Hand-over note after the visit to a packing-line integrator.

**Who and why.** They sell lines from a catalogue to mid-sized food and household-goods packers. At the end of those lines two people still stack cartons by hand. They want a cobot palletizing cell that arrives nearly complete and can move to another line. They expect to take 300 a year, at a middle price: cost matters, but a cell that stands still costs their customer more.

**Work**
- Cartons 385 x 280 x 250 mm, up to 20 kg; other cartons 280 to 320 mm wide.
- Payload 30 kg at the tool flange, gripper included.
- Pallets 1200 x 1000 x 150 mm, on either side of the cell, stacked to 2400 mm above the floor.
- At least 7 cartons a minute, two shifts a day.
- The tool flange is ISO 9409-1-50-4-M6. Buyers will fit other tools, and some of these reach in sideways.

**Place**
- Floor space 3.3 m long, and 3.7 m wide with both pallet places fitted, infeed included.
- Their line delivers at a roller height of 640 mm.
- One 230 V, 16 A socket and air at 6 bar.
- Under 800 kg in all, for the hall hoist. Bolting to the floor is allowed.
- Dry hall with cardboard dust and some splashing at cleaning: IP54 for the arm.

**Safety.** People change pallets beside it. EN 619 applies to the infeed, and ISO 13854 to gaps that can crush a finger.

**Us.** We are a machine builder with our own metal shop. There is no money for steel moulds or press tools at this volume, and our deburring tumbler takes nothing longer than 300 mm.

---

## The far top corner sets the arm

Each pallet's centre lies 860 mm to the side of the column. The farthest carton centre is then 1.30 m from the column's axis, and its top must reach 2400 mm. From the wrist axis down to the cup lips is 436 mm, so the wrist must rise to 2836 mm.

I choose links of 850 and 890 mm, 1740 mm stretched. Four axes would stack cartons, but tools that reach in sideways need six.

## A shoulder that climbs

With the shoulder fixed at 1395 mm, the top layer is 1441 mm higher. The arm then reaches only √(1740² − 1441²) = 975 mm outward, and the far corner is lost. A fixed shoulder at 1795 mm reaches top and bottom. But 100 mm above the last carton the arm is stretched to 1720 of its 1740 mm, where the elbow is almost straight and moves badly.

So the shoulder rides on an 800 mm lift, from 1395 to 2195 mm. At 75 mm/s a 250 mm layer takes 3.3 s. It need move only between layers: even from the top the arm still reaches the infeed, 1.42 m away.

## Lift and mast

About 190 kg rides on the screw by estimate, or 1870 N. A 2.4 Nm servo, a 2:1 belt and a 10 mm lead give 2.4 × 2 × 2π / 0.010 = 3000 N before losses, so I rate the lift at 2500 N.

If the belt breaks, the servo's brake holds nothing. The screw therefore has its own 14 Nm brake, against 1870 × 0.010 / 2π = 3 Nm from the load.

J1 can twist the mast with 1500 Nm. An open 20 mm plate would turn about 20 mrad over a metre, over 30 mm at the gripper. Closed by a 5 mm channel, 210 x 150 mm, it turns less than 1 mrad. Two size 30 rails stand 290 mm apart on it, with four blocks.

Seats for rails and blocks are milled after welding. The plates that locate screw bearing, nut and arm are screwed on, so no weld draws them.

## Three joint sizes

Each size serves two neighbouring axes. All use a 160:1 strain wave gear, a crossed roller bearing and a frameless motor round a hollow shaft. A planetary gear of that ratio would need several stages and bring backlash. At 75% efficiency:

- **J1, J2:** 8.9 × 160 × 0.75 = 1068 Nm rated, 1500 Nm peak. At full stretch the payload asks 30 × 9.81 × 1.74 = 512 Nm of J2; with the arm's own weight I estimate 1040 Nm. J1 turns about the vertical and only accelerates.
- **J3, J4:** 480 Nm rated, 750 Nm peak. J3 needs about 465 Nm by estimate. With the tool hanging, J4 carries 30 × 9.81 × 0.135 = 40 Nm.
- **J5, J6:** 132 Nm rated, 228 Nm peak. With the tool hanging both are lightly loaded. A full payload held out level asks about 150 Nm of J5, so that pose is for short moves only.

Spring-applied brakes of 14, 6 and 1.5 Nm act on the motor shafts. Through the gear they hold 2240, 960 and 240 Nm, losses ignored.

The links are 6061 tubes, 130 x 5 and 90 x 4 mm. At peak torque the plain tubes see 25 and 34 MPa. Their screw holes lie over bonded spigots.

## Picking from above

Cartons stand 8 mm apart on the pallet, which leaves no room for clamp jaws. I use 48 bellows cups on two vacuum chambers. Valves in the cups shut those that lie on nothing, so carton sizes can change without a new gripper.

On a centred carton 32 cups seal, and 28 when it lies 40 mm off along its length. Counting only the 24 mm waist of the bellows at 0.6 bar, these hold 28 × 452 mm² × 0.06 N/mm² = 760 N, against 196 N of weight.

## One body on a T-shaped base

A separate control cabinet would take floor and need loose cables. Here electrics and lift share one 390 mm wide housing, with a bulkhead between them. The touch panel lies on a 42° slope.

The base is welded from 100 x 140 x 5 mm tube under a 6 mm deck. Its levellers stand 308 mm off the centreline, so 570 kg resists tipping with 570 × 9.81 × 0.308 = 1720 Nm. A J2 stop at 1500 Nm leaves too little, so four tabs anchor the base. Four M16 threads in the deck's pads take lifting eyes.

## Infeed without finger traps

Twelve 60 mm rollers at 81 mm pitch keep at least four under a 385 mm carton. Chains link them in a closed trough. Neighbouring rollers turn the same way, so they don't draw a finger in between them, but a fixed part beside a roller can. Fillers on the two cross bars therefore leave 2.5 mm to the rollers, and a bar at the end leaves 3 mm. The side guides adjust from 280 to 340 mm.

## Making 300 a year

Joint housings, caps and the arm's foot are sand cast in A356 and machined. Dies would not pay, and milling hollow housings from solid wastes most of the block. Base and lift are laser-cut S235 and sawn tube, the cabinet is 2 mm DC01, the conveyor's frame stainless 304. Small cut pieces are tumbled; long bent sheets have their edges brushed while flat. Gears, motors, bearings, rails, screw, rollers, cups and electrics are bought.

## Cables, air and stopping

One hybrid cable rises through a drag chain with a 100 mm bend radius. Inside the arm, single cores and a control cable pass the hollow joints. The wrist's bore is 10 mm, too small for two 8 mm air tubes, so these run outside in a 26 mm hose.

The stop button makes the controller brake at once. After 0.3 s, contactors cut the arm's motor and brake power whatever the software does. The vacuum stays on to hold the carton.

## Building and servicing

The lift is built aside and bolted to the base; cabinet and covers follow. The arm's foot is bolted down before J1 covers its screws. Elbow and wrist are built and run in on the bench.

Covers unscrew from outside. A belt window and a bulkhead hatch serve the lift's drive. Each joint's motor comes out at the back, while its output bearing still carries the link. Its brake comes out too, so the link could drop: before one of J2 to J6 is opened, the arm beyond it is hung from the hall hoist in a 1 t round sling, ample for the 190 kg that ride on the lift.

## Check against the brief

- **Payload 30 kg:** missed with the tool level, otherwise to be tested. By estimate J2 and J3 have only 3% left at full stretch, so both torques must be worked out from the arm's real masses before release, and a load centred 100 mm farther out uses that up; J5 exceeds its rating with the tool level. A question for the buyer: may tools that reach in sideways carry less? If not, J5 needs a larger gear as well as a larger motor, with a margin over the estimated 150 Nm, and J2 and J3 must grow to carry both it and the load farther out.
- **Cartons of 20 kg, 280 to 320 mm wide:** the guides take these widths, and at rest the cups hold 760 N against 196 N. Whether they hold in a fast swing or a hard stop, with air leaking through the board, has to be worked out, and the loaded arm slowed if they don't. The gripper takes about 7 kg of the payload.
- **2400 mm stack, either side:** the arm's reach meets it: 100 mm above the last carton it is stretched to 1.49 of its 1.74 m. Whether the outside hose has enough slack at the shoulder to swing to both sides is to be tested. The elbow can rise above 3.1 m, so headroom matters.
- **7 cartons a minute, two shifts a day:** the rate is to be tested, and the life of gears and bearings at two shifts worked out.
- **Floor:** met, 2.92 x 3.29 m of the 3.3 x 3.7 m allowed, with both guides fitted. One guide is delivered stowed.
- **Roller height 640 mm and tool flange:** met, with 60 mm rollers on axes at 610 mm, and four M6 threads on a 50 mm circle.
- **Supply:** to be tested. The cell is rated at 3.3 kW, against the socket's 3.7 kW, but with the arm at its 3 kW limit there is no room for the lift at full power, so the controller lowers that limit to 2 kW while the lift runs, which frees more than the lift's 750 W. The power supplies' losses still have to be added, and the arm's limit lowered if they don't fit. Air consumption at 6 bar is to be tested too.
- **Under 800 kg:** not shown yet. The budget is 655 kg with conveyor and test load; the pieces added up come nearer 730 kg, too close for an estimate. The cell must be weighed, and its base lightened if it is over.
- **Moving to another line:** the deck takes lifting eyes, but the slings must clear the cabinet, so a spreader beam is still to be designed.
- **IP54:** seals are fitted; to be tested.
- **EN 619:** the gaps at the fillers and the end bar are under 5 mm; the whole infeed is still to be assessed.
- **ISO 13854:** the chain box stops 31 mm above the lid. Driven 6 mm into the buffer it still leaves the 25 mm that a finger needs; a box that stops at 25 mm would leave only 19 mm. The arm's plug inside it points 10° below level and then leaves 25.8 mm; at 20° it would leave 20.5 mm. The lid is cut back round the box's screws, whose heads keep 25.1 mm from its edge. Rubber skirts fill the gap. It is still to be measured at the lift's full force. The gaps between the arm's own links are still to be checked.
- **People changing pallets beside it:** missed, as the first weak spot below shows.
- **Middle price:** not costed; parts and work must be priced before release.

Two weak spots remain. At 120°/s a carton at full reach moves at 3.7 m/s, and the cell has no scanner, so each site needs its own risk assessment. Scanners must come with the cell and stop the arm before anyone is within its reach; their range has to be worked out from its stopping time, and each stop costs output. The model that follows has neither these nor stronger joints, and is not released before scanners are in it and the buyer has settled the payload question. The outer cups also overlap the neighbouring carton by 8 mm or more, so the controller blows both chambers off, and lets the arm lift only once their switches show no vacuum.

design.py (build123d, millimetres) builds the pieces and their assembly, and ends with product, the parts list, where each made piece names the folder of its shop programs. Its other words: bodies: what moves as one, the first standing still; joins: how the copies of a body hold; joints: a tree, each at 0 in the pose drawn; stops: copies that meet at the end of a range; couples: gears, screws, belts and cables; cables: drawn only; order: each copy with the way it comes from, and how far; show: about six seconds of the product at work; stands: false if it is held, hung or bolted down; mounted: what a wall, door or bench holds; yearly: how many are made in a year; spec: the ratings, loads, sizes and flows of such a product; drives: what moves each axis; tools: tool points with their payload. Part 1 of 6:

FILE: design.py
"""Cobot palletizing cell: six-axis arm on a lift column, cabinet, base, cup gripper and infeed conveyor."""

from collections import defaultdict, namedtuple
from functools import cache
from math import acos, atan2, cos, degrees, hypot, radians, sin, tan
from types import SimpleNamespace as Sizes

from build123d import *


# ---------------------------------------------------------------- axes and pose
SHOULDER_Z = 1395
UPPER_ARM, FOREARM = 850, 890
SWING, UPPER_TILT, FORE_TILT = -7.5, 44, 140  # about z, and forward from upright
STROKE = 800
RATIO = 160

# ---------------------------------------------------------------- joints, in three sizes
# z runs from the face of the driven link to the cap, +x toward the housing's branch.
SEAM, PILOT = 1.5, 3
GASKET, GASKET_GAP, SQUEEZE = 1, 0.8, 0.3  # flat rubber and the gap that it fills; how far a lip or face seal is pressed
STOCK_FIT, SHIELD_FIT = 0.04, 0.07  # play of a pilot, and of the end shield's large one, off the shaft
PRESS, BEARING_FIT, BONDED, TUBE_CHAMFER, BORE_CHAMFER = 0.04, 0.01, 0.06, 0.4, 0.3
OUTER_NIP, INNER_NIP = 0.2, 0.02  # how far the output bearing's outer ring stands out of the housing, and inner ring with spacer off the hub
SHIM, END_PLAY = 0.5, 0.03  # behind the rotor's rear bearing
END_TURNS, RECESS = 4, Sizes(w=20, rim=2)  # how far the winding stands out beyond the rotor, and its room inside the end shield's pilot


def joint_size(*tables):
    s = Sizes(**{name: size for table in tables for name, size in table.items()})
    s.z_ring = SEAM + s.retainer
    s.z_face = s.z_ring + OUTER_NIP
    s.z_race = s.z_ring + s.roller[2]
    s.z_spline = s.z_boss + s.cup_l
    s.z_gear = s.z_spline + s.spline_h
    s.z_can = s.z_gear + s.rim
    s.z_bearing = s.z_gear + s.seal_w + 2
    s.z_floor = s.z_bearing + s.bearing[2]
    s.z_stator = s.z_floor + s.stator_gaps[0]
    s.z_shield = s.z_stator + s.stator_l + s.stator_gaps[1] + PILOT - s.recess
    s.z_rear_bearing = s.z_shield - PILOT
    s.z_brake = s.z_shield + s.shield
    s.z_reader = s.z_brake + s.brake_h
    s.z_board = s.z_brake + s.post
    s.z_spider = s.z_board + BOARD_T + s.top_post
    s.z_tail = s.z_spider + SPIDER_T + 1
    s.z_crown = s.z_spider + GRIP.post
    s.lead_r = (s.brake_d + s.slot) / 2 + 0.5
    s.waist = s.o_ring[0]
    return s


# The rows of each size: outside; housing; cup-type strain wave set with its O-rings; crossed roller bearing and hub; motor; brake and board.
BOARD_T, SPIDER_T = 2, 2
GRIP = Sizes(angle=203, out=3, w=6, t=1.2, post=8, post_d=4.2, nip=0.2)  # the saddle that holds the harness on the tail bush
LARGE = joint_size(
    dict(n=50, neck_d=200, rear_d=210, offset=4, top=144, cap_h=36, bevel=20, edge=5, groove=6, groove_pitch=11.5, cap_m=4, cap_r=97.5),
    dict(wall=6, mouth=13, deck=22, shoulder=21, rim=6, way_d=44, way_l=32),
    dict(spline_d=170, spline_h=22, cup_d=128, cup_l=41, tie_pcd=150, tie_m=8, tie_l=110, boss_d=80, boss_bore=40, boss_h=5, boss_pcd=60, boss_m=14, boss_l=20, o_ring=(133, 2)),
    dict(roller=(140, 175, 16), land=5.5, lip=7, retainer=8, ret_pcd=187, ret_m=5, ret_n=32, ret_l=20, z_boss=15, pilot_d=90, out_pcd=112, out_m=8, out_n=18, out_l=20, out_sink=14, dowel=8),
    dict(can_d=163, seal_w=6, bearing=(45, 58, 7), bearing_name=6809, stator_d=132, stator_l=48, stator_gaps=(1, 1), recess=PILOT, rotor_d=94, core_d=56, nose_d=42, tube_d=30, tube_bore=24, tube_seal=(37, 4), shield=10),
    dict(brake_d=110, brake_h=20, brake_pcd=96, brake_m=4, brake_l=30, post=30, top_post=15, post_m=4, post_pcd=140, board_d=166, notch=24, core=4.5, slot=12, slot_r=53.5, sink=(112, 131), pad=(54, 16, 50)))
MEDIUM = joint_size(
    dict(n=40, neck_d=158, rear_d=172, offset=6, top=122, cap_h=30, bevel=16, edge=4, groove=5, groove_pitch=9.5, cap_m=4, cap_r=79),
    dict(wall=5, mouth=11, deck=16, shoulder=17, rim=5, way_d=40, way_l=20),
    dict(spline_d=135, spline_h=17, cup_d=102.4, cup_l=34, tie_pcd=120, tie_m=6, tie_l=90, boss_d=64, boss_bore=32, boss_h=4, boss_pcd=50, boss_m=10, boss_l=16, o_ring=(106, 2)),
    dict(roller=(110, 135, 12), land=4, lip=6, retainer=6, ret_pcd=145, ret_m=5, ret_n=24, ret_l=16, z_boss=12, pilot_d=70, out_pcd=88, out_m=6, out_n=16, out_l=16, out_sink=11, dowel=6),
    dict(can_d=130, seal_w=5, bearing=(35, 47, 7), bearing_name=6807, stator_d=110, stator_l=38, stator_gaps=(1, 1), recess=PILOT, rotor_d=72, core_d=43, nose_d=32, tube_d=22, tube_bore=19, tube_seal=(28, 4), shield=9),
    dict(brake_d=90, brake_h=18, brake_pcd=78, brake_m=3, brake_l=25, post=30, top_post=15, post_m=3, post_pcd=115, board_d=130, notch=24, core=3, slot=8, slot_r=37, sink=(92, 107), pad=(40, 16, 39)))
SMALL = joint_size(
    dict(n=25, neck_d=102, rear_d=114, offset=5, top=76, cap_h=20, bevel=10, edge=3, groove=3, groove_pitch=6, cap_m=3, cap_r=51.5),
    dict(wall=4.5, mouth=8.5, deck=15, shoulder=15, rim=4, way_d=30, way_l=8),
    dict(spline_d=85, spline_h=10, cup_d=64, cup_l=24, tie_pcd=75, tie_m=4, tie_l=70, boss_d=40, boss_bore=20, boss_h=3, boss_pcd=30, boss_m=6, boss_l=12, o_ring=(66, 1)),
    dict(roller=(70, 86, 8), land=2.5, lip=2.5, retainer=4, ret_pcd=93, ret_m=3, ret_n=16, ret_l=12, z_boss=8, pilot_d=42, out_pcd=54, out_m=4, out_n=12, out_l=10, out_sink=7.5, dowel=4),
    dict(can_d=83, seal_w=4, bearing=(20, 27, 4), bearing_name=6704, stator_d=67, stator_l=26, stator_gaps=(3, 2), recess=0, rotor_d=36, core_d=24, nose_d=18, tube_d=12, tube_bore=10, tube_seal=(16, 3), shield=7),
    dict(brake_d=52, brake_h=12, brake_pcd=43, brake_m=2.5, brake_l=20, post=20, top_post=12, post_m=3, post_pcd=62, board_d=80, notch=16, core=1.6, slot=5, slot_r=20.5, sink=None))
TIES, BOSS_SCREWS, GROOVES, GROOVE_DEPTH, BLEND = 16, 8, 6, 3, 6
POST_ANGLES, BRAKE_ANGLES, CAP_ANGLES = (45, 180, 315), (60, 180, 300), (45, 135, 225, 315)
STAGE_ANGLE, PAD_GAP = 143, 4  # where the transistors lie on the board, and how far over the heat sink

# neck: from the driven face to the branch's axis; reach: from the joint's axis to the branch's face; step: where the rear barrel begins
J1 = Sizes(n=1, size=LARGE, neck=108, step=58, branch_d=198, reach=112, carries=LARGE)
J2 = Sizes(n=2, size=LARGE, neck=88, step=40, branch_d=166, reach=120, carries=None)
J3 = Sizes(n=3, size=MEDIUM, neck=82, step=34, branch_d=156, reach=92, carries=None)
J4 = Sizes(n=4, size=MEDIUM, neck=84, step=34, branch_d=156, reach=88, carries=MEDIUM)
J5 = Sizes(n=5, size=SMALL, neck=73, step=20, branch_d=98, reach=62, carries=None)
J6 = Sizes(n=6, size=SMALL, neck=92, step=23, branch_d=100, reach=62, carries=SMALL)
JOINTS = (J1, J2, J3, J4, J5, J6)
GRIPPED = JOINTS[:5]  # those whose tube the harness passes
GRIPS = {"Shoulder cord grip": (J1, J2), "Elbow cord grip": (J3,), "Forearm cord grip": (J4,), "Wrist cord grip": (J5,)}
for joint in JOINTS:
    joint.z_mouth = joint.neck + joint.size.top - joint.size.cap_h - GASKET_GAP
    joint.z_way = max(joint.neck, joint.size.z_can + joint.size.way_d / 2 + 4)

# ---------------------------------------------------------------- links
UPPER_D, FORE_D = 130, 90
UPPER_WALL, FORE_WALL = 5, 4
UPPER_FLANGE = Sizes(d=158, t=10, pcd=142, m=6, thread=10, n=12, pilot=100, dowel_r=71, dowel_angles=(0,))
ROOT_FLANGE = Sizes(t=18, d=126, rim=8, pcd=112, m=6, thread=12, n=12, dowel_r=56, dowel_angles=(0,))
WRIST_FLANGE = Sizes(d=98, t=16, pcd=56, m=6, thread=14, n=6, pilot=70, spigot=21, screw_m=5, screw_z=7.5, dowel_r=42, dowel_angles=(90, 270))
LINK_DOWEL = Sizes(d=8, l=16, fit=0.03)  # fit: its play in the piece that is set on it
ROOT_L, SPIGOT_L, BOND = 40, 55, 0.2
UPPER_BANDS, FORE_BANDS, BAND_W = (219, 690), (186, 790), 22
HOSE_D, HOSE_STANDOFF, HOSE_TIE = 26, 36, 435
FOOT = Sizes(side=220, t=26, pcd=230, spread=8, wall=10)
FLANGE_L = 54
STEM_D, STEM_L, STEM_FLANGE = 40, 174, 8

# ---------------------------------------------------------------- gripper
CHAMBER = Sizes(l=335, w=150, h=46, wall=3, floor=7, gap=22, ribs=(11, 15))
BRIDGE = Sizes(l=110, w=240, t=8)
END_CAP_T = 10
CUP_D, CUP_H, CUP_PITCH, CUP_GRID = 40, 62, (42, 50), (8, 3)

# ---------------------------------------------------------------- base
BASE_X0, BASE_X1, BASE_HALF, BASE_Z0, DECK_Z, DECK_T = -865, 920, 358, 10, 156, 6
WING_W, WING_HALF, END_T = 270, 700, 10
BEAM_W, BEAM_WALL = 100, 5
BEAM_H = DECK_Z - DECK_T - BASE_Z0
GUIDE = Sizes(x=-800, w=90, h=100, wall=4, l=865, z=106, cap=10, foot=6, screws=(80, 180))
TAB = Sizes(w=76, t=8, h=80, l=105, y=318, pitch=40)

# ---------------------------------------------------------------- lift, all but the column
COLUMN, COLUMN_WALL, COLUMN_Z0, COLUMN_Z1, COLUMN_TOP_T = 220, 5, 205, 1198, 18
COLUMN_FIXING = Sizes(z=1086, w=126, h=88)
LIFT_T, SKIM, SHOULDER_H = 15, 2, 5  # the seats of bearing, nut and arm are sunk by SKIM in loose plates, those of rails and blocks by SHOULDER_H after welding
LIFT_Z = DECK_Z + LIFT_T
LIFT_X0, LIFT_X1, LIFT_HALF = -120, 385, 148
RAIL_Y, RAIL_Z, RAIL_L, RAIL_PITCH, RAIL_W, RAIL_H, BLOCK_W, BLOCK_H, BLOCK_L = 145, 160, 1025, 80, 28, 26, 60, 45, 97
OVERTRAVEL, LIFT_SHIM = 14, 1  # free way beyond each end of the stroke, in which a buffer gives; the middle size of the shims under the mast
CARRIAGE_X, CARRIAGE_Z, CARRIAGE_H, CARRIAGE_HALF = COLUMN / 2 + LIFT_T, LIFT_Z + OVERTRAVEL + 2, 184, 176
MAST_X, MAST_HALF, MAST_Z, MAST_TOP = CARRIAGE_X + BLOCK_H, 165, LIFT_Z + LIFT_SHIM, RAIL_Z + RAIL_L
MAST_BOX = Sizes(half=105, deep=150, t=5, r=6, top=MAST_TOP - 13, window=(100, 220, 45), window_z=370)
SHOE = Sizes(l=175, w=65, bar=36, t=15, pairs=(225, 325), pitch=30)
NUT_Z, LEAD, MOTOR_X, PULLEYS, BELT_Z = 270, 10, 260, (76, 38), 117
LUG_Z, LUG_H, LUG_OUT, LUG_L, BUFFER_H, BUFFER_GIVE = 230, 20, 30, 90, 30, 6
PIPE = Sizes(d=50, wall=2, y=110, z=80, x0=-225, x1=490)  # takes all lines past the lift, under the deck

# ---------------------------------------------------------------- cabinet
SHEET, BEND_R = 2, 2
EDGE_BREAK = 0.3  # on the cut edges that a hand meets
CAB_X0, CAB_X1, CAB_HALF, CAB_Z, CAB_CHAMFER = -312, 894, 195, 1190, 24
SEAMS, SEAM_GAP, LID_GAP = (-116, 129), 2, 3
SLOPE_X, SLOPE = 582, 42
DOOR_X0, DOOR_X1, DOOR_Z0, DOOR_Z1, DOOR_SLOPE_X, DOOR_GAP = 237, 830, 208, 1155, 571, 4
HINGE_Z, LOCK_X, LOCK_Z = (325, 968), 780, (298, 760)
PANEL = Sizes(l=335, w=340, t=12, start=22)
ISOLATOR_Z, VENT, END_VENT_Z, SIDE_VENT = 680, 150, 290, (500, 1050)
LAMP_X, LAMP_Y, LAMP_BUTTON_X = 413, 130, 458
ROOF_FIXING = Sizes(x=356, l=328, w=290)
FOOT_FLANGE, TOP_FLANGE = 42, 24
RIB, CLEAT = Sizes(w=4, h=25, z0=190, z1=1180), Sizes(t=6, h=30, x0=-300, x1=120)
BACK_X0, BACK_X1, BACK_Z0, BACK_Z1, BACK_Y, DIN_Z = 430, 830, 230, 900, 170, 840
FINGER_GAP = 25  # ISO 13854: nothing hard on the chain box comes nearer to the lid, even with the lower buffer pressed in
CHAIN_BOX = Sizes(x0=-258, y0=-108, y1=32, z0=CAB_Z + FINGER_GAP + BUFFER_GIVE, z1=1262, t=3)
SKIRT = Sizes(z0=1193, l=138, h=38, t=2, lap=10)  # rubber fills that gap

# ---------------------------------------------------------------- conveyor, pallet and cartons
CONV_X0, CONV_X1, CONV_HALF, CONV_Z0, CONV_Z1, CONV_T, CONV_FLANGE = -1890, -922, 272, 540, 680, 3, 72
CONV_MID = (CONV_X0 + CONV_X1) / 2
ROLLER_D, ROLLER_Z, ROLLER_PITCH, ROLLERS, DRIVEN_ROLLER = 60, 610, 81, 12, 3
SPROCKET_D, TOOTH_W, CHAIN_T, CHAIN_PINS = 39.5, 5.3, 6.35, 13.5  # ISO 606 06B: the roots and width of 15 teeth, the chain's rollers and its width over the pins
TRACKS = [-251 + 18 * k for k in range(3)]  # with room for the connecting links
LEG, LEG_WALL, LEG_X, LEG_Y, LEG_Z, TIE_Z = 50, 2, (-1775, -975), 242, 172, 212
CROSS_X, CROSS_Z, COMB_X, COMB_Z, BRACKET_X = 4 * ROLLER_PITCH, 562, 407.5, 642, 320
CROSS_BAR, PLUG_T, END_LUG_T = (45, 20), 16, 6
GUIDE_Y, GUIDE_Z, GUIDE_H = 152, 688, 44
TRAY_X, TRAY_L, TRAY_Z, GEAR_Z = -1568, 195, 315, 400
PALLET = Sizes(x=35, y=-860, l=1200, w=1000, h=150)
CARTON = Sizes(l=385, w=280, h=250, x=-365, y=-632, pitch=288)

# ---------------------------------------------------------------- standard threads and heads
PITCH = {2.5: 0.45, 3: 0.5, 4: 0.7, 5: 0.8, 6: 1, 8: 1.25, 10: 1.5, 12: 1.75, 14: 2, 16: 2}
CLEAR = {2.5: 2.9, 3: 3.4, 4: 4.5, 5: 5.5, 6: 6.6, 8: 9, 10: 11, 12: 13.5, 14: 15.5, 16: 17.5}
TAP_DRILL = {2.5: 2.05, 3: 2.5, 4: 3.3, 5: 4.2, 6: 5, 8: 6.8, 10: 8.5, 12: 10.2, 14: 12, 16: 14}
CAP_HEAD = {2.5: (4.5, 2), 3: (5.5, 2.5), 4: (7, 3), 5: (8.5, 4), 6: (10, 5), 8: (13, 6), 10: (16, 8), 12: (18, 10), 14: (21, 12)}
BUTTON_HEAD = {2.5: (4.7, 1.35), 3: (5.7, 1.65), 4: (7.6, 2.2), 5: (9.5, 2.75), 6: (10.5, 3.3), 8: (14, 4.4), 10: (17.5, 5.5)}
HEX_HEAD = {6: (10, 4), 8: (13, 5.3), 10: (16, 6.4)}
CLINCH = {4: (5.4, 7.9, 2), 6: (8.7, 11, 4)}  # self-clinching nuts: hole, body and its height
G18 = Sizes(d=9.73, pitch=0.907, drill=8.8)

X, Y, Z = Vector(1, 0, 0), Vector(0, 1, 0), Vector(0, 0, 1)
CUT, COMMON = Mode.SUBTRACT, Mode.INTERSECT
BELOW = (Align.CENTER, Align.CENTER, Align.MIN)


# ================================================================ features
Bore = namedtuple("Bore", "at along d depth tap tap_depth pitch sink ream flat", defaults=(0, 0, 0, 0, False, False))


def through(at, along, d, wall, **more):
    return Bore(Vector(at), Vector(along), d, wall + 0.3 * d + 1, **more)


def tapped(at, along, m, length):
    """Blind, for a screw that goes in by this length: the tap's lead goes further, and the drill further still."""
    lead = 1.6 * PITCH[m]
    return Bore(Vector(at), Vector(along), TAP_DRILL[m], length + 2 * lead + 0.3 * TAP_DRILL[m], m, length + lead)


def tapped_through(at, along, m, wall, **more):
    return Bore(Vector(at), Vector(along), TAP_DRILL[m], wall + 4 * PITCH[m] + 0.3 * m, m, wall + 2 * PITCH[m], **more)


def fine_tapped(at, along, d, pitch, wall):
    return Bore(Vector(at), Vector(along), d - pitch, wall + 4 * pitch + 0.3 * d, d, wall + 2 * pitch, pitch)


def clinched(at, along, m, wall):
    """The hole for a self-clinching nut, which is pressed in from the far side."""
    return through(at, along, CLINCH[m][0], wall)


def polar(r, angle, z=0):
    return Vector(r * cos(radians(angle)), r * sin(radians(angle)), z)


def circle_of(pcd, n, z=0):
    """n places on a pitch circle, half a step off the x axis."""
    return [polar(pcd / 2, (k + 0.5) * 360 / n, z) for k in range(n)]


def grid(a, b):
    return [(i * a / 2, j * b / 2) for i in (-1, 1) for j in (-1, 1)]


def facing(at, z, x=None):
    return Plane(origin=at, z_dir=z, x_dir=x).location


def point(frame, p):
    return (frame * Pos(Vector(p))).position


def way_of(frame, v):
    return point(frame, v) - frame.position


def broken(points):
    """An outline in which a point's third number is the chamfer of that corner."""
    out = []
    for k, p in enumerate(points):
        if len(p) == 2:
            out.append(p)
            continue
        for q in (points[k - 1], points[(k + 1) % len(points)]):
            share = p[2] / hypot(q[0] - p[0], q[1] - p[1])
            out.append((p[0] + (q[0] - p[0]) * share, p[1] + (q[1] - p[1]) * share))
    return out


def outline(points, plane=Plane.XY, radius=0):
    with BuildSketch(plane) as sketch:
        with BuildLine():
            Polyline(*broken(points), close=True)
        make_face()
        if radius:
            fillet(sketch.vertices(), radius)
    return sketch.sketch


def spin(profile, at=Plane.XY, mode=Mode.ADD):
    """Revolves an (r, z) profile about the plane's z axis."""
    revolve(outline(profile, Plane(at.origin, at.x_dir, -at.y_dir)), Axis(at.origin, at.z_dir), mode=mode)


def prism(points, plane, length, radius=0, mode=Mode.ADD):
    extrude(outline(points, plane, radius), length, dir=plane.z_dir, mode=mode)


def block(xs, ys, zs, radius=0, mode=Mode.ADD):
    (x0, x1), (y0, y1), (z0, z1) = sorted(xs), sorted(ys), sorted(zs)
    prism([(x0, y0), (x1, y0), (x1, y1), (x0, y1)], Plane.XY.offset(z0), z1 - z0, radius, mode)


def rods(places, along, d, length, mode=Mode.ADD):
    with Locations(*[facing(p, along) for p in places]):
        Cylinder(d / 2, length, align=BELOW, mode=mode)


def punch(places, along, d, length):
    rods(places, along, d, length, CUT)


def drill(bores):
    """Drilled holes with their points; threads are plain, at the major diameter."""
    for kind in dict.fromkeys(b[2:] for b in bores):
        b = Bore(None, None, *kind)
        r, mouth = b.d / 2, (b.tap or b.d) / 2
        profile = [(0, -3), (b.sink / 2, -3), (b.sink / 2, 0), (mouth, b.sink / 2 - mouth)] if b.sink else [(0, -1), (mouth, -1)]
        profile += [(mouth, b.tap_depth), (r, b.tap_depth)] if b.tap else []
        with BuildPart(mode=Mode.PRIVATE) as tool:
            spin([*profile, (r, b.depth - (0 if b.flat else 0.3 * b.d)), (0, b.depth)])
        with Locations(*[facing(h.at, h.along) for h in bores if h[2:] == kind]):
            add(tool.part, mode=CUT)


def fold(path, plane, length, t=SHEET, r=BEND_R):
    """Bent sheet: path is the middle of its thickness, r the inside radius of each bend."""
    points = [Vector(*p) for p in path]
    ways = [(b - a).normalized() for a, b in zip(points, points[1:])]
    sides = {1: [], -1: []}
    for p, a, b in zip(points, [ways[0], *ways], [*ways, ways[-1]]):
        mitre, turn = Z.cross(a + b) / (1 + a.dot(b)), a.cross(b).Z
        for side, corners in sides.items():
            corners.append((p + mitre * (side * t / 2), 0 if abs(turn) < 1e-6 else r if turn * side > 0 else r + t))
    corners = sides[1] + sides[-1][::-1]
    with BuildSketch(plane) as section:
        add(outline([(p.X, p.Y) for p, _ in corners]))
        for p, radius in corners:
            if radius:
                fillet(section.vertices().sort_by_distance(p)[0], radius)
    extrude(section.sketch, length, dir=plane.z_dir)


def brushed(blank, t=SHEET, covered=lambda at: False):
    """Bent sheet that is too long for the tumbler, with the edges of its outline and windows broken."""
    def is_cut(edge):
        if edge.is_closed or abs(edge.length - t) < 0.01 or covered(edge @ 0.5):
            return False
        a, b = (face.normal_at(edge @ 0.5) for face in faces_at[edge])
        return abs(a.dot(b)) < 0.1

    with BuildPart() as part:
        add(blank)
        faces_at = defaultdict(list)
        for face in part.faces():
            for edge in face.edges():
                faces_at[edge].append(face)
        chamfer(part.edges().filter_by(is_cut), EDGE_BREAK)
    return part.part


def across_x(x):
    """Sketch in (y, z), built toward +x."""
    return Plane.YZ.offset(x)


def across_y(y):
    """Sketch in (x, z), built toward -y."""
    return Plane.XZ.offset(-y)


def ring_profile(bore, d, z0, z1, edge=0.4):
    return [(bore / 2, z0, edge), (d / 2, z0, edge), (d / 2, z1, edge), (bore / 2, z1, edge)]


def turned(profile, bores=()):
    with BuildPart() as part:
        spin(profile)
        drill(bores)
    return part.part


def socket(z, key, depth):
    with BuildSketch(Plane.XY.offset(z)) as hexagon:
        RegularPolygon(key / 2, 6, major_radius=False)
    extrude(hexagon.sketch, -depth, mode=CUT)


def threads(places, along, d, length, male=False, pitch=None):
    return [{"male": male, "d": d, "pitch": pitch or PITCH[d], "from": list(Vector(p)), "to": list(Vector(p) + Vector(along) * length)} for p in places]


# ================================================================ standard parts
@cache
def make_screw(norm, m, length):
    with BuildPart() as part:
        shank = [(0, -length), (m / 2, -length, 0.1 * m)]
        if norm == "ISO4762":
            d, key = CAP_HEAD[m]
            spin([*shank, (m / 2, 0), (d / 2, 0), (d / 2, m, 0.1 * m), (0, m)])
            socket(m, key, 0.55 * m)
        elif norm == "ISO7380":
            d, h = BUTTON_HEAD[m]
            spin([*shank, (m / 2, 0), (d / 2, 0), (d / 2, 0.15 * h), (0.4 * d, 0.6 * h), (0.4 * m, h), (0, h)])
            socket(h, 0.6 * m, 0.6 * h)
        elif norm == "ISO4026":
            spin([*shank, (m / 2, 0, 0.1 * m), (0, 0)])
            socket(0, m / 2, 0.6 * m)
        elif norm == "ISO10642":
            spin([*shank, (m / 2, -0.62 * m), (1.12 * m, 0), (0, 0)])
            socket(0, 0.6 * m, 0.4 * m)
        else:
            flats, h = HEX_HEAD[m]
            with BuildSketch():
                RegularPolygon(flats / 2, 6, major_radius=False)
            extrude(amount=h)
            spin([*shank, (m / 2, 0), (0, 0)])
    return part.part


@cache
def make_nut(m, flats, height):
    with BuildPart() as part:
        with BuildSketch():
            RegularPolygon(flats / 2, 6, major_radius=False)
            Circle(m / 2, mode=CUT)
        extrude(amount=height)
    return part.part


@cache
def make_clinch_nut(m):
    hole, body, height = CLINCH[m]
    return turned([(m / 2, -0.9), (hole / 2, -0.9), (hole / 2, 0), (body / 2, 0), (body / 2, height), (m / 2, height)])


@cache
def make_dowel(d, length):
    return turned([(0, 0), (d / 2, 0, 0.1 * d), (d / 2, length, 0.1 * d), (0, length)])


@cache
def make_o_ring(bore, cord):
    with BuildPart() as part:
        Torus((bore + cord) / 2, cord / 2)
    return part.part


@cache
def make_washer(bore, d, t):
    return turned(rect((bore / 2, d / 2), (0, t)))


@cache
def make_standoff(m, length):
    with BuildPart() as part:
        with BuildSketch():
            RegularPolygon(CAP_HEAD[m][0] / 2, 6, major_radius=False)
        extrude(amount=length)
        rods([(0, 0, 0)], -Z, m, 6)
        punch([(0, 0, length)], -Z, m, 8)
    return part.part


def standoff_threads(m, length):
    return threads([(0, 0, 0)], -Z, m, 6, True) + threads([(0, 0, length)], -Z, m, 8)


# ================================================================ joint insides
BUSH_W = 3


def output_screws(s, z=0):
    """A dowel takes the first place of the circle."""
    return circle_of(s.out_pcd, s.out_n, z)[1:]


def dowel_at(s, z=0):
    return circle_of(s.out_pcd, s.out_n, z)[0]


def output_seat(s):
    return s.z_boss - s.out_m


def output_bores(s, face=Plane.XY):
    """What a driven link has in its face for a joint's hub: tapped holes and a dowel hole."""
    deep = s.out_l - output_seat(s)
    holes = [tapped(face.from_local_coords(p), -face.z_dir, s.out_m, deep) for p in output_screws(s)]
    return holes + [Bore(face.from_local_coords(dowel_at(s)), -face.z_dir, s.dowel, 1.3 * s.dowel + 2, ream=True)]


def output_hub_profile(s):
    """The flexspline stands in its floor, and its lip draws the bearing's inner ring against the spacer."""
    pilot, seat, cup, boss = (s.pilot_d - STOCK_FIT) / 2, (s.roller[0] - BEARING_FIT) / 2, s.cup_d / 2 + 1.2, (s.boss_d + STOCK_FIT) / 2
    flange, top, bore = s.roller[0] / 2 + s.land, s.z_race + s.lip, s.tube_bore / 2
    return [(bore, 2 - PILOT), (bore + BUSH_W, 2 - PILOT), (bore + BUSH_W, 1 - PILOT, 0.3), (pilot, 1 - PILOT, 0.5), (pilot, 0), (seat, 0, 0.5), (seat, s.z_race, 0.3), (flange, s.z_race),
            (flange, top, 0.4), (cup, top, 0.4), (cup, s.z_boss + 1), (boss, s.z_boss + 1, 0.3), (boss, s.z_boss), (s.tube_d / 2, s.z_boss, 0.5), (s.tube_d / 2, 0), (bore, 0)]


def output_hub_bores(s):
    """The dowel's hole is blind, and sealant shuts the screws' holes, so that the grease stays in."""
    floor = s.z_boss + 1
    return ([through(p, -Z, CLEAR[s.out_m], floor) for p in output_screws(s, floor)] + [Bore(p, -Z, s.out_sink, floor - output_seat(s), flat=True) for p in output_screws(s, floor)]
            + [Bore(dowel_at(s), Z, s.dowel + 0.1, 1.3 * s.dowel + 1)] + [tapped_through(p, -Z, s.boss_m, s.z_boss + PILOT - 1) for p in circle_of(s.boss_pcd, BOSS_SCREWS, s.z_boss)])


def make_output_hub(s):
    return turned(output_hub_profile(s), output_hub_bores(s))


def bearing_spacer_profile(s):
    """Faced to suit the width of its own bearing."""
    return ring_profile(s.roller[0] + STOCK_FIT, s.roller[0] + 2 * s.land, 0, s.z_ring + INNER_NIP, 0.3)


def make_bearing_spacer(s):
    return turned(bearing_spacer_profile(s))


def retainer_bores(s):
    return [through(p, Z, CLEAR[s.ret_m], s.retainer, sink=2.24 * s.ret_m + 0.4) for p in circle_of(s.ret_pcd, s.ret_n, SEAM)]


def make_retainer(s):
    """Bears on the bearing's outer ring, clear of the housing's face, and so presses it shut."""
    with BuildPart() as part:
        with BuildSketch(Plane.XY.offset(SEAM)):
            Circle(s.neck_d / 2)
            Circle(s.roller[1] / 2 - s.land, mode=CUT)
        extrude(amount=s.retainer)
        drill(retainer_bores(s))
    return part.part


def make_gap_seal(s):
    r = s.roller[1] / 2 - s.land + 0.5
    return turned([(r, -SQUEEZE), (r + 2, -SQUEEZE), (r + 2, SEAM), (r, SEAM)])


def output_tube_profile(s):
    r = (s.tube_d - BONDED) / 2
    return [(s.tube_bore / 2, 0, BORE_CHAMFER), (r, 0, TUBE_CHAMFER), (r, s.z_tail, TUBE_CHAMFER), (s.tube_bore / 2, s.z_tail, BORE_CHAMFER)]


def make_output_tube(s):
    return turned(output_tube_profile(s))


def make_cable_bush(s):
    """Rounds the mouth of the output tube, where the harness twists, and leaves its whole bore for the plugs."""
    bore = s.tube_bore / 2
    return turned([(bore, 0.2 - PILOT, 0.8), (bore + BUSH_W - BONDED / 2, 0.2 - PILOT), (bore + BUSH_W - BONDED / 2, 2 - PILOT), (bore, 2 - PILOT)])


def make_flexspline(s):
    cup, boss, z = s.cup_d / 2, s.boss_d / 2, s.z_boss
    with BuildPart() as part:
        spin([(s.boss_bore / 2, z), (boss, z, 0.3), (boss, z + 1.8), (cup, z + 1.8, 0.6), (cup, s.z_gear - 1.5), (cup - 0.8, s.z_gear - 1.5), (cup - 0.8, z + 2.6), (boss, z + 2.6),
              (boss, z + s.boss_h), (s.boss_bore / 2, z + s.boss_h)])
        punch(circle_of(s.boss_pcd, BOSS_SCREWS, z), Z, CLEAR[s.boss_m], s.boss_h)
    return part.part


def make_circular_spline(s):
    with BuildPart() as part:
        spin(ring_profile(s.cup_d + 0.6, s.spline_d - STOCK_FIT, s.z_spline, s.z_gear))
        punch(circle_of(s.tie_pcd, TIES, s.z_spline), Z, CLEAR[s.tie_m], s.spline_h)
    return part.part


def make_wave_generator(s):
    return turned(ring_profile(s.nose_d, s.cup_d - 1.7, s.z_spline, s.z_gear - 3, 0.5))


def seal_groove(s):
    """Of the O-ring on either face of the circular spline, inside its screws; the ring is squeezed by a quarter."""
    bore, cord = s.o_ring
    return Sizes(r=(bore + cord) / 2, w=cord + 0.5, deep=0.75 * cord)


def motor_can_profile(s):
    pilot, seat, land = (s.spline_d - STOCK_FIT) / 2, (s.bearing[1] - BEARING_FIT) / 2, s.bearing[1] / 2 - 1.2
    return [(seat, s.z_gear, 0.5), (pilot, s.z_gear, 0.5), (pilot, s.z_can - 1), (s.can_d / 2, s.z_can - 1), (s.can_d / 2, s.z_shield, 0.3), (s.stator_d / 2, s.z_shield, 0.3),
            (s.stator_d / 2, s.z_stator), (s.stator_d / 2 - 2, s.z_stator), (s.stator_d / 2 - 2, s.z_floor), (seat, s.z_floor, 0.5), (seat, s.z_bearing), (land, s.z_bearing),
            (land, s.z_bearing - 2), (seat, s.z_bearing - 2)]


def motor_can_bores(s):
    return [through(p, -Z, CLEAR[s.tie_m], s.z_shield - s.z_gear) for p in circle_of(s.tie_pcd, TIES, s.z_shield)]


def make_motor_can(s):
    g = seal_groove(s)
    with BuildPart() as part:
        spin(motor_can_profile(s))
        spin(rect((g.r - g.w / 2, g.r + g.w / 2), (s.z_gear, s.z_gear + g.deep)), mode=CUT)
        drill(motor_can_bores(s))
    return part.part


def make_stator(s):
    r, end = s.stator_d / 2, s.z_stator + s.stator_l
    with BuildPart() as part:
        spin(ring_profile(s.rotor_d + 1.2, s.stator_d - BONDED, s.z_stator, end, 0.6))
        if s.recess:
            spin(rect((r - RECESS.rim - s.stator_gaps[1], r), (end - END_TURNS, end)), mode=CUT)
    return part.part


def make_rotor(s):
    return turned(ring_profile(s.core_d + BONDED, s.rotor_d, s.z_stator + END_TURNS, s.z_stator + s.stator_l - END_TURNS, 0.5))


def nose_z(s):
    return s.z_spline - s.tube_seal[1]


def rotor_shaft_profile(s):
    bore, nose, seat, shoulder, core = s.tube_d / 2 + 1, (s.nose_d + PRESS) / 2, (s.bearing[0] + BEARING_FIT) / 2, s.bearing[0] / 2 + 1, s.core_d / 2
    seal, z1, z_hub = s.tube_seal[0] / 2, s.z_reader + 7, s.z_brake + 1
    return [(bore, s.z_spline), (seal, s.z_spline), (seal, nose_z(s), 0.3), (nose, nose_z(s), 0.3), (nose, s.z_gear - 3), (seat, s.z_gear - 3, 0.4), (seat, s.z_floor),
            (shoulder, s.z_floor), (shoulder, s.z_floor + 2), (core + 2, s.z_floor + 2, 0.3), (core + 2, s.z_stator + END_TURNS), (core, s.z_stator + END_TURNS), (core, s.z_rear_bearing - 2, 0.4),
            (shoulder, s.z_rear_bearing - 2), (shoulder, s.z_rear_bearing), (seat, s.z_rear_bearing), (seat, z_hub, 0.4), (nose, z_hub), (nose, z1, 0.5), (bore, z1)]


def rotor_seats(s):
    """The ground seats of wave generator, seal, bearings and brake hub: (diameter, from, to)."""
    d, nose = s.bearing[0] + BEARING_FIT, s.nose_d + PRESS
    return [(nose, nose_z(s), s.z_gear - 3), (d, s.z_gear - 3, s.z_floor), (d, s.z_rear_bearing, s.z_brake + 1), (nose, s.z_brake + 1, s.z_reader + 7)]


def make_rotor_shaft(s):
    return turned(rotor_shaft_profile(s))


def make_bearing(sizes, outer):
    bore, d, w = sizes
    middle, ball = (bore + d) / 4 + (0.02 if outer else 0), w / 8
    race = [(middle, 0), (middle, w / 2 - ball), (middle + ball, w / 2), (middle, w / 2 + ball), (middle, w)]
    edge = d / 2 if outer else bore / 2
    return turned([*race, (edge, w, 0.4), (edge, 0, 0.4)])


def lip_seal(shaft, d, z, width):
    lip = shaft / 2 - SQUEEZE
    return turned([(lip, z + 1), (lip + 1, z), (d / 2, z, 0.3), (d / 2, z + width, 0.3), (lip + 1.3, z + width), (lip, z + 1.6)])


def make_shaft_seal(s):
    """Keeps the gear's grease out of the motor."""
    return lip_seal(s.bearing[0], s.bearing[1], s.z_gear, s.seal_w)


def make_tube_seal(s):
    """Keeps it out of the hollow rotor."""
    return lip_seal(s.tube_d, s.tube_seal[0], nose_z(s), s.tube_seal[1])


def make_bearing_shim(s):
    """Chosen to leave END_PLAY: the gear's thrust goes into the can one way, and into the end shield the other."""
    z = s.z_rear_bearing + s.bearing[2]
    return turned(ring_profile(s.bearing[1] - 3, s.bearing[1] - 0.2, z, z + SHIM, 0.05))


def end_shield_profile(s):
    pilot, seat, z_land = (s.stator_d - SHIELD_FIT) / 2, s.bearing[1] / 2 + BEARING_FIT, s.z_rear_bearing + s.bearing[2] + SHIM + END_PLAY
    return [(seat, s.z_rear_bearing, 0.5), (pilot, s.z_rear_bearing, 0.5), (pilot, s.z_shield), (s.can_d / 2, s.z_shield, 0.5), (s.can_d / 2, s.z_brake, 0.5),
            (seat - 2, s.z_brake, 0.3), (seat - 2, z_land), (seat, z_land)]


def lead_at(s, z):
    """Where the motor's lead leaves the end shield, beside the brake."""
    return polar(s.lead_r, 90, z)


def lead_slot(s, z, height, r, way=1):
    """Open to the rim, so that a lead is laid in from the side with its plug on."""
    with BuildSketch(Plane.XY.offset(z)) as slot:
        with Locations((0, way * (r + s.can_d / 4))):
            SlotCenterToCenter(s.can_d / 2, s.slot, rotation=90)
    extrude(slot.sketch, height, mode=CUT)


def end_shield_bores(s):
    deep = s.shield + PILOT
    return ([through(p, -Z, CLEAR[s.tie_m], s.shield) for p in circle_of(s.tie_pcd, TIES, s.z_brake)]
            + [tapped_through(p, -Z, s.post_m, deep) for p in posts(s, s.z_brake)]
            + [tapped_through(p, -Z, s.brake_m, deep) for p in brake_screws(s, s.z_brake)]
            + [tapped_through(p, -Z, 3, deep) for p in sink_screws(s, s.z_brake)])


def recess_r(s):
    """The middle of the recess for the winding."""
    return (s.stator_d - RECESS.w) / 2 - RECESS.rim


def make_end_shield(s):
    with BuildPart() as part:
        spin(end_shield_profile(s))
        if s.recess:
            spin(rect((recess_r(s) - RECESS.w / 2, recess_r(s) + RECESS.w / 2), (s.z_rear_bearing, s.z_rear_bearing + s.recess)), mode=CUT)
        drill(end_shield_bores(s))
        lead_slot(s, s.z_rear_bearing, s.shield + PILOT, s.lead_r)
    return part.part


def make_lead_sleeve(s):
    return turned(ring_profile(s.slot - 1.2, s.slot - BONDED, s.z_shield, s.z_brake, 0.2))


def brake_screws(s, z):
    return [polar(s.brake_pcd / 2, a, z) for a in BRAKE_ANGLES]


def make_brake_body(s):
    """Coil, springs and armature, round the friction disc."""
    bore, disc = s.nose_d / 2 + 3.5, 0.34 * s.brake_d + 0.5
    with BuildPart() as part:
        spin([(bore, s.z_brake), (s.brake_d / 2, s.z_brake), (s.brake_d / 2, s.z_reader, 0.5), (bore, s.z_reader), (bore, s.z_brake + 5.1), (disc, s.z_brake + 5.1),
              (disc, s.z_brake + 1.9), (bore, s.z_brake + 1.9)])
        punch(brake_screws(s, s.z_brake), Z, CLEAR[s.brake_m], s.brake_h)
    return part.part


def make_brake_disc(s):
    bore, hub, disc, z = s.nose_d / 2, s.nose_d / 2 + 3, 0.34 * s.brake_d, s.z_brake
    return turned([(bore, z + 1, 0.5), (hub, z + 1), (hub, z + 2), (disc, z + 2), (disc, z + 5), (hub, z + 5), (hub, s.z_reader + 2.5), (bore, s.z_reader + 2.5)])


def make_motor_reader(s):
    with BuildPart() as part:
        spin([(s.nose_d / 2 + 3.5, s.z_reader), (s.brake_d / 2, s.z_reader), (s.brake_d / 2, s.z_reader + 2), (s.nose_d / 2 + 3.5, s.z_reader + 2)])
        punch(brake_screws(s, s.z_reader), Z, CLEAR[s.brake_m], 2)
    return part.part


def make_motor_ring(s):
    return turned(ring_profile(s.nose_d + PRESS + BONDED, s.nose_d + 14, s.z_reader + 2.5, s.z_reader + 6.5))


def posts(s, z):
    return [polar(s.post_pcd / 2, a, z) for a in POST_ANGLES]


def sink_screws(s, z):
    return [polar(sum(s.sink) / 4, a, z) for a in BRAKE_ANGLES] if s.sink else []


def heat_sink_profile(s):
    (inside, outside), bore, under, top = s.sink, s.nose_d / 2 + 9, s.z_reader + 2.5, s.z_board - PAD_GAP
    return [(inside / 2, s.z_brake, 0.5), (outside / 2, s.z_brake, 0.5), (outside / 2, top, 0.5), (bore, top, 0.5), (bore, under), (inside / 2, under)]


def heat_sink_bores(s):
    top = s.z_board - PAD_GAP
    return ([through(p, -Z, CLEAR[3], top - s.z_brake) for p in sink_screws(s, top)]
            + [through(p, -Z, CAP_HEAD[s.brake_m][0] + 1.5, top - s.z_reader - 2.5) for p in brake_screws(s, top)])


def make_heat_sink(s):
    """A cup over the brake, which leads the power stage's heat into the end shield."""
    with BuildPart() as part:
        spin(heat_sink_profile(s))
        drill(heat_sink_bores(s))
        for way in (-1, 1):
            lead_slot(s, s.z_brake, s.post, s.slot_r, way)
    return part.part


def make_gap_pad(s):
    """Between the heat sink and the vias under the transistors, which squeeze it by a fifth."""
    length, width, r = s.pad
    with BuildPart() as part:
        with BuildSketch(Plane.XY.offset(s.z_board - PAD_GAP)):
            with PolarLocations(r, 1, STAGE_ANGLE):
                Rectangle(width, length)
        extrude(amount=PAD_GAP + 1)
    return part.part


def board_ways(s):
    """Notches in the board's rim for the harness, and for the leads of brake and encoder: (place, diameter)."""
    return [(polar(s.board_d / 2, 0), s.notch), (polar(s.board_d / 2, 270), 10)]


def sockets(s):
    """Where the plugs stand on the drive board; only the middle size has the wrist's."""
    places = {"branch": (0.62, 0), "branch control": (0.62, 332), "tube": (0.76, 207), "tube control": (0.5, 215), "wrist": (0.82, 228),
              "motor": (0.82, STAGE_ANGLE), "brake": (0.8, 68), "encoder": (0.78, 246), "output": (0.78, 292)}
    return {name: polar(share * s.board_d / 2, angle) for name, (share, angle) in places.items()}


def board_face(s):
    with BuildSketch() as board:
        Circle(s.board_d / 2)
        Circle(s.tube_d / 2 + 2, mode=CUT)
        for at, d in board_ways(s):
            with Locations(at):
                Circle(d / 2, mode=CUT)
        with Locations((0, s.slot_r + s.board_d / 4)):
            SlotCenterToCenter(s.board_d / 2, s.slot, rotation=90, mode=CUT)
        with Locations(*posts(s, 0)):
            Circle(s.post_m / 2 + 0.15, mode=CUT)
    return board.face()


def make_drive_board(s):
    motor = sockets(s)["motor"]
    with BuildPart() as part:
        extrude(board_face(s), BOARD_T)
        if s is not SMALL:  # the pegs of the motor's socket
            punch([point(facing(motor, Z, motor), (3.2, y, 0)) for y in (-10.9, 10.9)], Z, 3, BOARD_T)
    return part.part


RING_W, TAIL = 6, Sizes(wall=1.5, barb=0.3, play=0.05, flange=5.4, mouth=4, rim=1.5)


def ring_screw(s):
    """Where the set screw of the output encoder's ring meets the tube."""
    return Vector((s.tube_d - BONDED) / 2, 0, s.z_spider - 6)


def make_output_ring(s):
    with BuildPart() as part:
        spin(ring_profile(s.tube_d, s.tube_d + 2 * RING_W, s.z_spider - 8.5, s.z_spider - 3.5))
        punch([ring_screw(s) - X], X, 2.5, RING_W + 2)
    return part.part


def reader_screws(s, z):
    return [polar(s.tube_d / 2 + 8, a, z) for a in (POST_ANGLES[0], POST_ANGLES[2])]


def make_output_reader(s):
    with BuildPart() as part:
        spin(ring_profile(s.tube_d + 4, s.tube_d + 24, s.z_spider - 3, s.z_spider, 0.2))
        punch(reader_screws(s, s.z_spider), -Z, 2.5, 3)
    return part.part


def grip_plane(s):
    """On the crown of the tail bush; x points outward, along the harness."""
    return Plane(polar(s.tube_d / 2 + GRIP.out, GRIP.angle, s.z_crown), x_dir=polar(1, GRIP.angle), z_dir=Z)


def grip_span(s):
    return s.tube_d + 10


def grip_posts(s, over):
    return [grip_plane(s).from_local_coords((0, side * grip_span(s) / 2, over)) for side in (-1, 1)]

def make_cable_plate(s):
    """Three spokes that steady the output tube's tail, and carry its encoder's reader and the cord grip."""
    spoke = CAP_HEAD[s.post_m][0] + 4
    with BuildPart() as part:
        with BuildSketch(Plane.XY.offset(s.z_spider)):
            Circle(s.tube_d / 2 + 12)
            for a in POST_ANGLES:
                with Locations(polar(s.post_pcd / 4, a)):
                    SlotCenterToCenter(s.post_pcd / 2, spoke, rotation=a)
            with Locations(*grip_posts(s, -s.z_crown)):
                Circle(6.5)
                Circle(GRIP.post_d / 2, mode=CUT)
            with Locations(sockets(s)["tube control"]):
                Circle(4, mode=CUT)
            Circle(s.tube_d / 2 + TAIL.wall, mode=CUT)
            with Locations(*posts(s, 0)):
                Circle(CLEAR[s.post_m] / 2, mode=CUT)
            with Locations(*reader_screws(s, 0)):
                Circle(CLEAR[2.5] / 2, mode=CUT)
        extrude(amount=SPIDER_T)
    return part.part


def tail_bush_profile(s):
    """From the bearing's mouth round the barb and the crown to the lip that covers the tube's end."""
    bore, r, flange, z = s.tube_d / 2 + TAIL.play, s.tube_d / 2 + TAIL.wall, s.tube_d / 2 + TAIL.flange, s.z_spider
    return [(bore, z - 1.7), (bore + 0.3, z - 2), (r - TAIL.barb, z - 2), (r + TAIL.barb, z - 0.8), (r + TAIL.barb, z), (r - TAIL.play, z), (r - TAIL.play, z + SPIDER_T), (flange, z + SPIDER_T),
            (flange, s.z_crown), (s.tube_bore / 2, s.z_crown), (s.tube_bore / 2, s.z_tail + 0.5), (bore, s.z_tail + 0.5)]


def make_tail_bush(s):
    """Stands still with the housing: the tube turns in it, and the harness bends over its round mouth."""
    with BuildPart() as part:
        spin(tail_bush_profile(s))
        for k, radius in ((0, TAIL.mouth), (-1, TAIL.rim)):
            fillet(part.edges().filter_by(GeomType.CIRCLE).group_by(Axis.Z)[-1].sort_by(SortBy.RADIUS)[k], radius)
    return part.part


# ================================================================ housings and caps
def branch_plane(j, x=0):
    """z along the branch, x along the joint's axis."""
    return Plane((x, 0, j.neck), x_dir=Z, z_dir=X)


def rear_plane(s):
    return Plane((-s.offset, 0, 0))


def housing_skin(j):
    s = j.size
    with BuildPart() as part:
        with Locations(Pos(-s.offset, 0, j.neck) * Rot(0, 0, 180)):
            Cylinder(s.rear_d / 2, 2 * s.rear_d)
        rods([(0, 0, j.neck)], X, j.branch_d, j.reach + 20)
        fillet(part.edges().filter_by(GeomType.BSPLINE), BLEND)
        block((-s.rear_d, j.reach), (-s.rear_d, s.rear_d), (j.step + 1, j.z_mouth), mode=COMMON)
        spin([(0, s.z_face), (s.neck_d / 2, s.z_face), (s.neck_d / 2, j.step + 10), (0, j.step + 10)])
        spin([(0, j.step - 6), (s.rear_d / 2 - 18, j.step - 6), (s.rear_d / 2 - 1, j.step - 1), (s.rear_d / 2, j.step + 1), (0, j.step + 1)], rear_plane(s))
        rods([(0, 0, j.neck)], X, j.branch_d, j.reach)
    return part.part


def housing_room(j, stock=0):
    """The cored room round the motor and in the branch."""
    s = j.size
    r, mouth, deck = s.rear_d / 2 - s.wall, s.rear_d / 2 - s.mouth, j.reach - s.deck
    with BuildPart() as part:
        spin([(0, s.z_can), (r, s.z_can, 3), (r, j.z_mouth - 20), (mouth, j.z_mouth - 12), (mouth, j.z_mouth + 1 + stock), (0, j.z_mouth + 1 + stock)], rear_plane(s))
        with BuildPart():
            spin([(0, 0), (j.branch_d / 2 - s.wall, 0), (j.branch_d / 2 - s.wall, deck, 3), (0, deck)], branch_plane(j))
            block((0, j.reach), (-j.branch_d, j.branch_d), (s.z_can + 3, j.z_mouth - 21), mode=COMMON)
        block((deck, j.reach), (-s.rear_d, s.rear_d), (0, j.z_mouth), mode=CUT)
        with BuildSketch(Plane.YZ) as way:  # wide enough for a plug to turn in beside the motor
            with Locations((0, j.z_way)):
                SlotCenterToCenter(s.way_l, s.way_d)
        extrude(way.sketch, j.reach + 1 + stock)
    return part.part


def bearing_room(s):
    """Turned from the front: the output bearing's seat, and the way through the shoulder."""
    seat, z = s.roller[1] / 2, s.z_spline - s.shoulder
    return [(seat + 0.5, s.z_face), (seat, s.z_face + 0.5), (seat, s.z_race), (seat - s.land, s.z_race), (seat - s.land, z), (s.waist / 2, z)]


def spline_room(s):
    """The seat of circular spline and motor can with the step for an O-ring, sunk in the same chucking as the bearing's."""
    r, g = s.spline_d / 2, seal_groove(s)
    return [(r + 0.5, s.z_can), (r, s.z_can - 0.5), (r, s.z_spline), (g.r + g.w / 2, s.z_spline), (g.r + g.w / 2, s.z_spline - g.deep), (s.waist / 2, s.z_spline - g.deep)]


def branch_joint(j):
    """The flange that bears on a branch which carries a tube."""
    return WRIST_FLANGE if j is J5 else UPPER_FLANGE


def flange_dowels(f, z=0):
    return [polar(f.dowel_r, a, z) for a in f.dowel_angles]


def dowel_bores(f, face, play=0):
    """Blind reamed holes under a face, for half the length of a flange's dowels."""
    d, length = LINK_DOWEL.d, LINK_DOWEL.l
    return [Bore(face.from_local_coords(p), -face.z_dir, d + play, length / 2 + 0.3 * d + 2, ream=True) for p in flange_dowels(f)]


def branch_pilot(j):
    return j.carries.pilot_d if j.carries else branch_joint(j).pilot


def cap_screws(s, z):
    return [polar(s.cap_r, a, z) - X * s.offset for a in CAP_ANGLES]


def housing_bores(j):
    s, face = j.size, branch_plane(j, j.reach)
    holes = [tapped(p, -Z, s.tie_m, s.tie_l - s.z_brake + s.z_spline) for p in circle_of(s.tie_pcd, TIES, s.z_spline)]
    holes += [tapped(p, Z, s.ret_m, s.ret_l - s.retainer) for p in circle_of(s.ret_pcd, s.ret_n, s.z_face)]
    holes += [tapped(p, -Z, s.cap_m, 1.8 * s.cap_m) for p in cap_screws(s, j.z_mouth)]
    if j.carries:
        return holes + output_bores(j.carries, face)
    f = branch_joint(j)
    seats = [face.from_local_coords(p) for p in circle_of(f.pcd, f.n)]
    return holes + [tapped_through(p, -X, f.m, PILOT + f.thread + 1) if j is J5 else tapped(p, -X, f.m, f.thread) for p in seats] + dowel_bores(f, face)


def make_housing(j):
    with BuildPart() as part:
        add(housing_skin(j))
        add(housing_room(j), mode=CUT)
        spin([(0, 0), (j.size.rear_d, 0), (j.size.rear_d, j.size.z_face), *bearing_room(j.size), *spline_room(j.size)[::-1], (0, j.size.z_can)], mode=CUT)
        r = branch_pilot(j) / 2
        spin([(0, 0), (r + 0.5, 0), (r, -0.5), (r, -PILOT), (0, -PILOT)], branch_plane(j, j.reach), CUT)
        drill(housing_bores(j))
    return part.part


CAP_DRAFT, CAP_WALL, CAP_SEAT = 2, 4, 8


def cap_shell(s, inset, top, below=0):
    """A drafted drum, bevelled on the side away from the branch."""
    r, lean = s.rear_d / 2 - inset, tan(radians(CAP_DRAFT))
    with BuildPart() as part:
        spin([(0, -below), (r + below * lean, -below), (r - top * lean, top), (0, top)])
        z = s.cap_h - inset
        prism([(s.rear_d, z + 2 * s.bevel), (-s.rear_d, z - 2 * s.bevel), (-s.rear_d, z + 2 * s.bevel)], across_y(s.rear_d), 2 * s.rear_d, mode=CUT)
        fillet([e for e in part.edges() if e.bounding_box().min.Z > 1], s.edge if not inset else 3)
    return part.part


def cap_room(s, below=0):
    boss = CAP_HEAD[s.cap_m][0] + 7
    with BuildPart() as room:
        add(cap_shell(s, CAP_WALL, s.cap_h - CAP_WALL - GROOVE_DEPTH, below))
        with BuildSketch(Plane.XY.offset(-below - 1)) as bosses:
            with PolarLocations(s.cap_r + boss / 2, len(CAP_ANGLES), CAP_ANGLES[0]):
                SlotCenterToCenter(boss, boss)
        extrude(bosses.sketch, s.cap_h + below, taper=-2, mode=CUT)
    return room.part


def groove_xs(s):
    return [(k + 0.6) * s.groove_pitch for k in range(GROOVES)]


def cap_counterbore(s):
    return {3: 6, 4: 8}[s.cap_m]


def make_cap(s):
    with BuildPart() as part:
        add(cap_shell(s, 0, s.cap_h))
        add(cap_room(s, 1), mode=CUT)
        with BuildSketch(Plane.XY.offset(s.cap_h - GROOVE_DEPTH)):
            with Locations(*[(x, 0) for x in groove_xs(s)]):
                Rectangle(s.groove, s.rear_d)
        extrude(amount=GROOVE_DEPTH, mode=CUT)
        punch([polar(s.cap_r, a, CAP_SEAT) for a in CAP_ANGLES], Z, cap_counterbore(s), s.cap_h)
        punch([polar(s.cap_r, a) for a in CAP_ANGLES], Z, CLEAR[s.cap_m], CAP_SEAT)
    return part.part


def make_cap_gasket(s):
    with BuildPart() as part:
        with BuildSketch():
            Circle(s.rear_d / 2 - 0.5)
            Circle(s.rear_d / 2 - s.mouth, mode=CUT)
            with PolarLocations(s.cap_r, len(CAP_ANGLES), CAP_ANGLES[0]):
                Circle(CLEAR[s.cap_m] / 2, mode=CUT)
        extrude(amount=GASKET)
    return part.part


# ================================================================ foot, tubes and collars
FOOT_H = SHOULDER_Z - J1.neck - COLUMN_Z1
FOOT_SCREWS = [polar(FOOT.pcd / 2, 45 + 90 * k + way * FOOT.spread) for k in range(4) for way in (-1, 1)]
BOX_SCREWS = [(-FOOT.side / 2, y, 13) for y in (-54, -26)]
FOOT_DOWELS, FOOT_DOWEL = [Vector(0, side * 97) for side in (-1, 1)], 10
DIAMOND = Sizes(shank=6, shank_l=9, press=0.02, land=2.5)  # DIN 6321 C
SOCKET_AT = Vector(-LARGE.neck_d / 2 - 1.3, 0, 40)


def foot_skin(stock=0):
    r, lean = LARGE.neck_d / 2, tan(radians(1.5))
    with BuildPart() as part:
        with BuildSketch(Plane.XY.offset(-stock)):
            RectangleRounded(FOOT.side + 2 * stock * lean, FOOT.side + 2 * stock * lean, 14)
        extrude(amount=FOOT.t + 2 * stock, taper=1.5)
        spin([(0, 0), (r + FOOT_H * lean, 0), (r - stock * lean, FOOT_H + stock), (0, FOOT_H + stock)])
    return part.part


def foot_room(stock=0):
    r, way, roof = LARGE.neck_d / 2 - FOOT.wall, LARGE.way_d / 2 - stock, FOOT_H - LARGE.deck
    return turned([(0, -stock), (r - 6, -stock), (r - 9, roof, 5), (way, roof), (way, FOOT_H + stock), (0, FOOT_H + stock)])


def foot_bores():
    return (output_bores(LARGE, Plane.XY.offset(FOOT_H)) + [through(p + Z * FOOT.t, -Z, CLEAR[12], FOOT.t) for p in FOOT_SCREWS]
            + [tapped(p, X, 6, 10) for p in BOX_SCREWS] + [fine_tapped(SOCKET_AT, X, 20, 1.5, 24)]
            + [Bore(p, Z, FOOT_DOWEL + 0.02, 1.3 * FOOT_DOWEL + 4, ream=True) for p in FOOT_DOWELS])
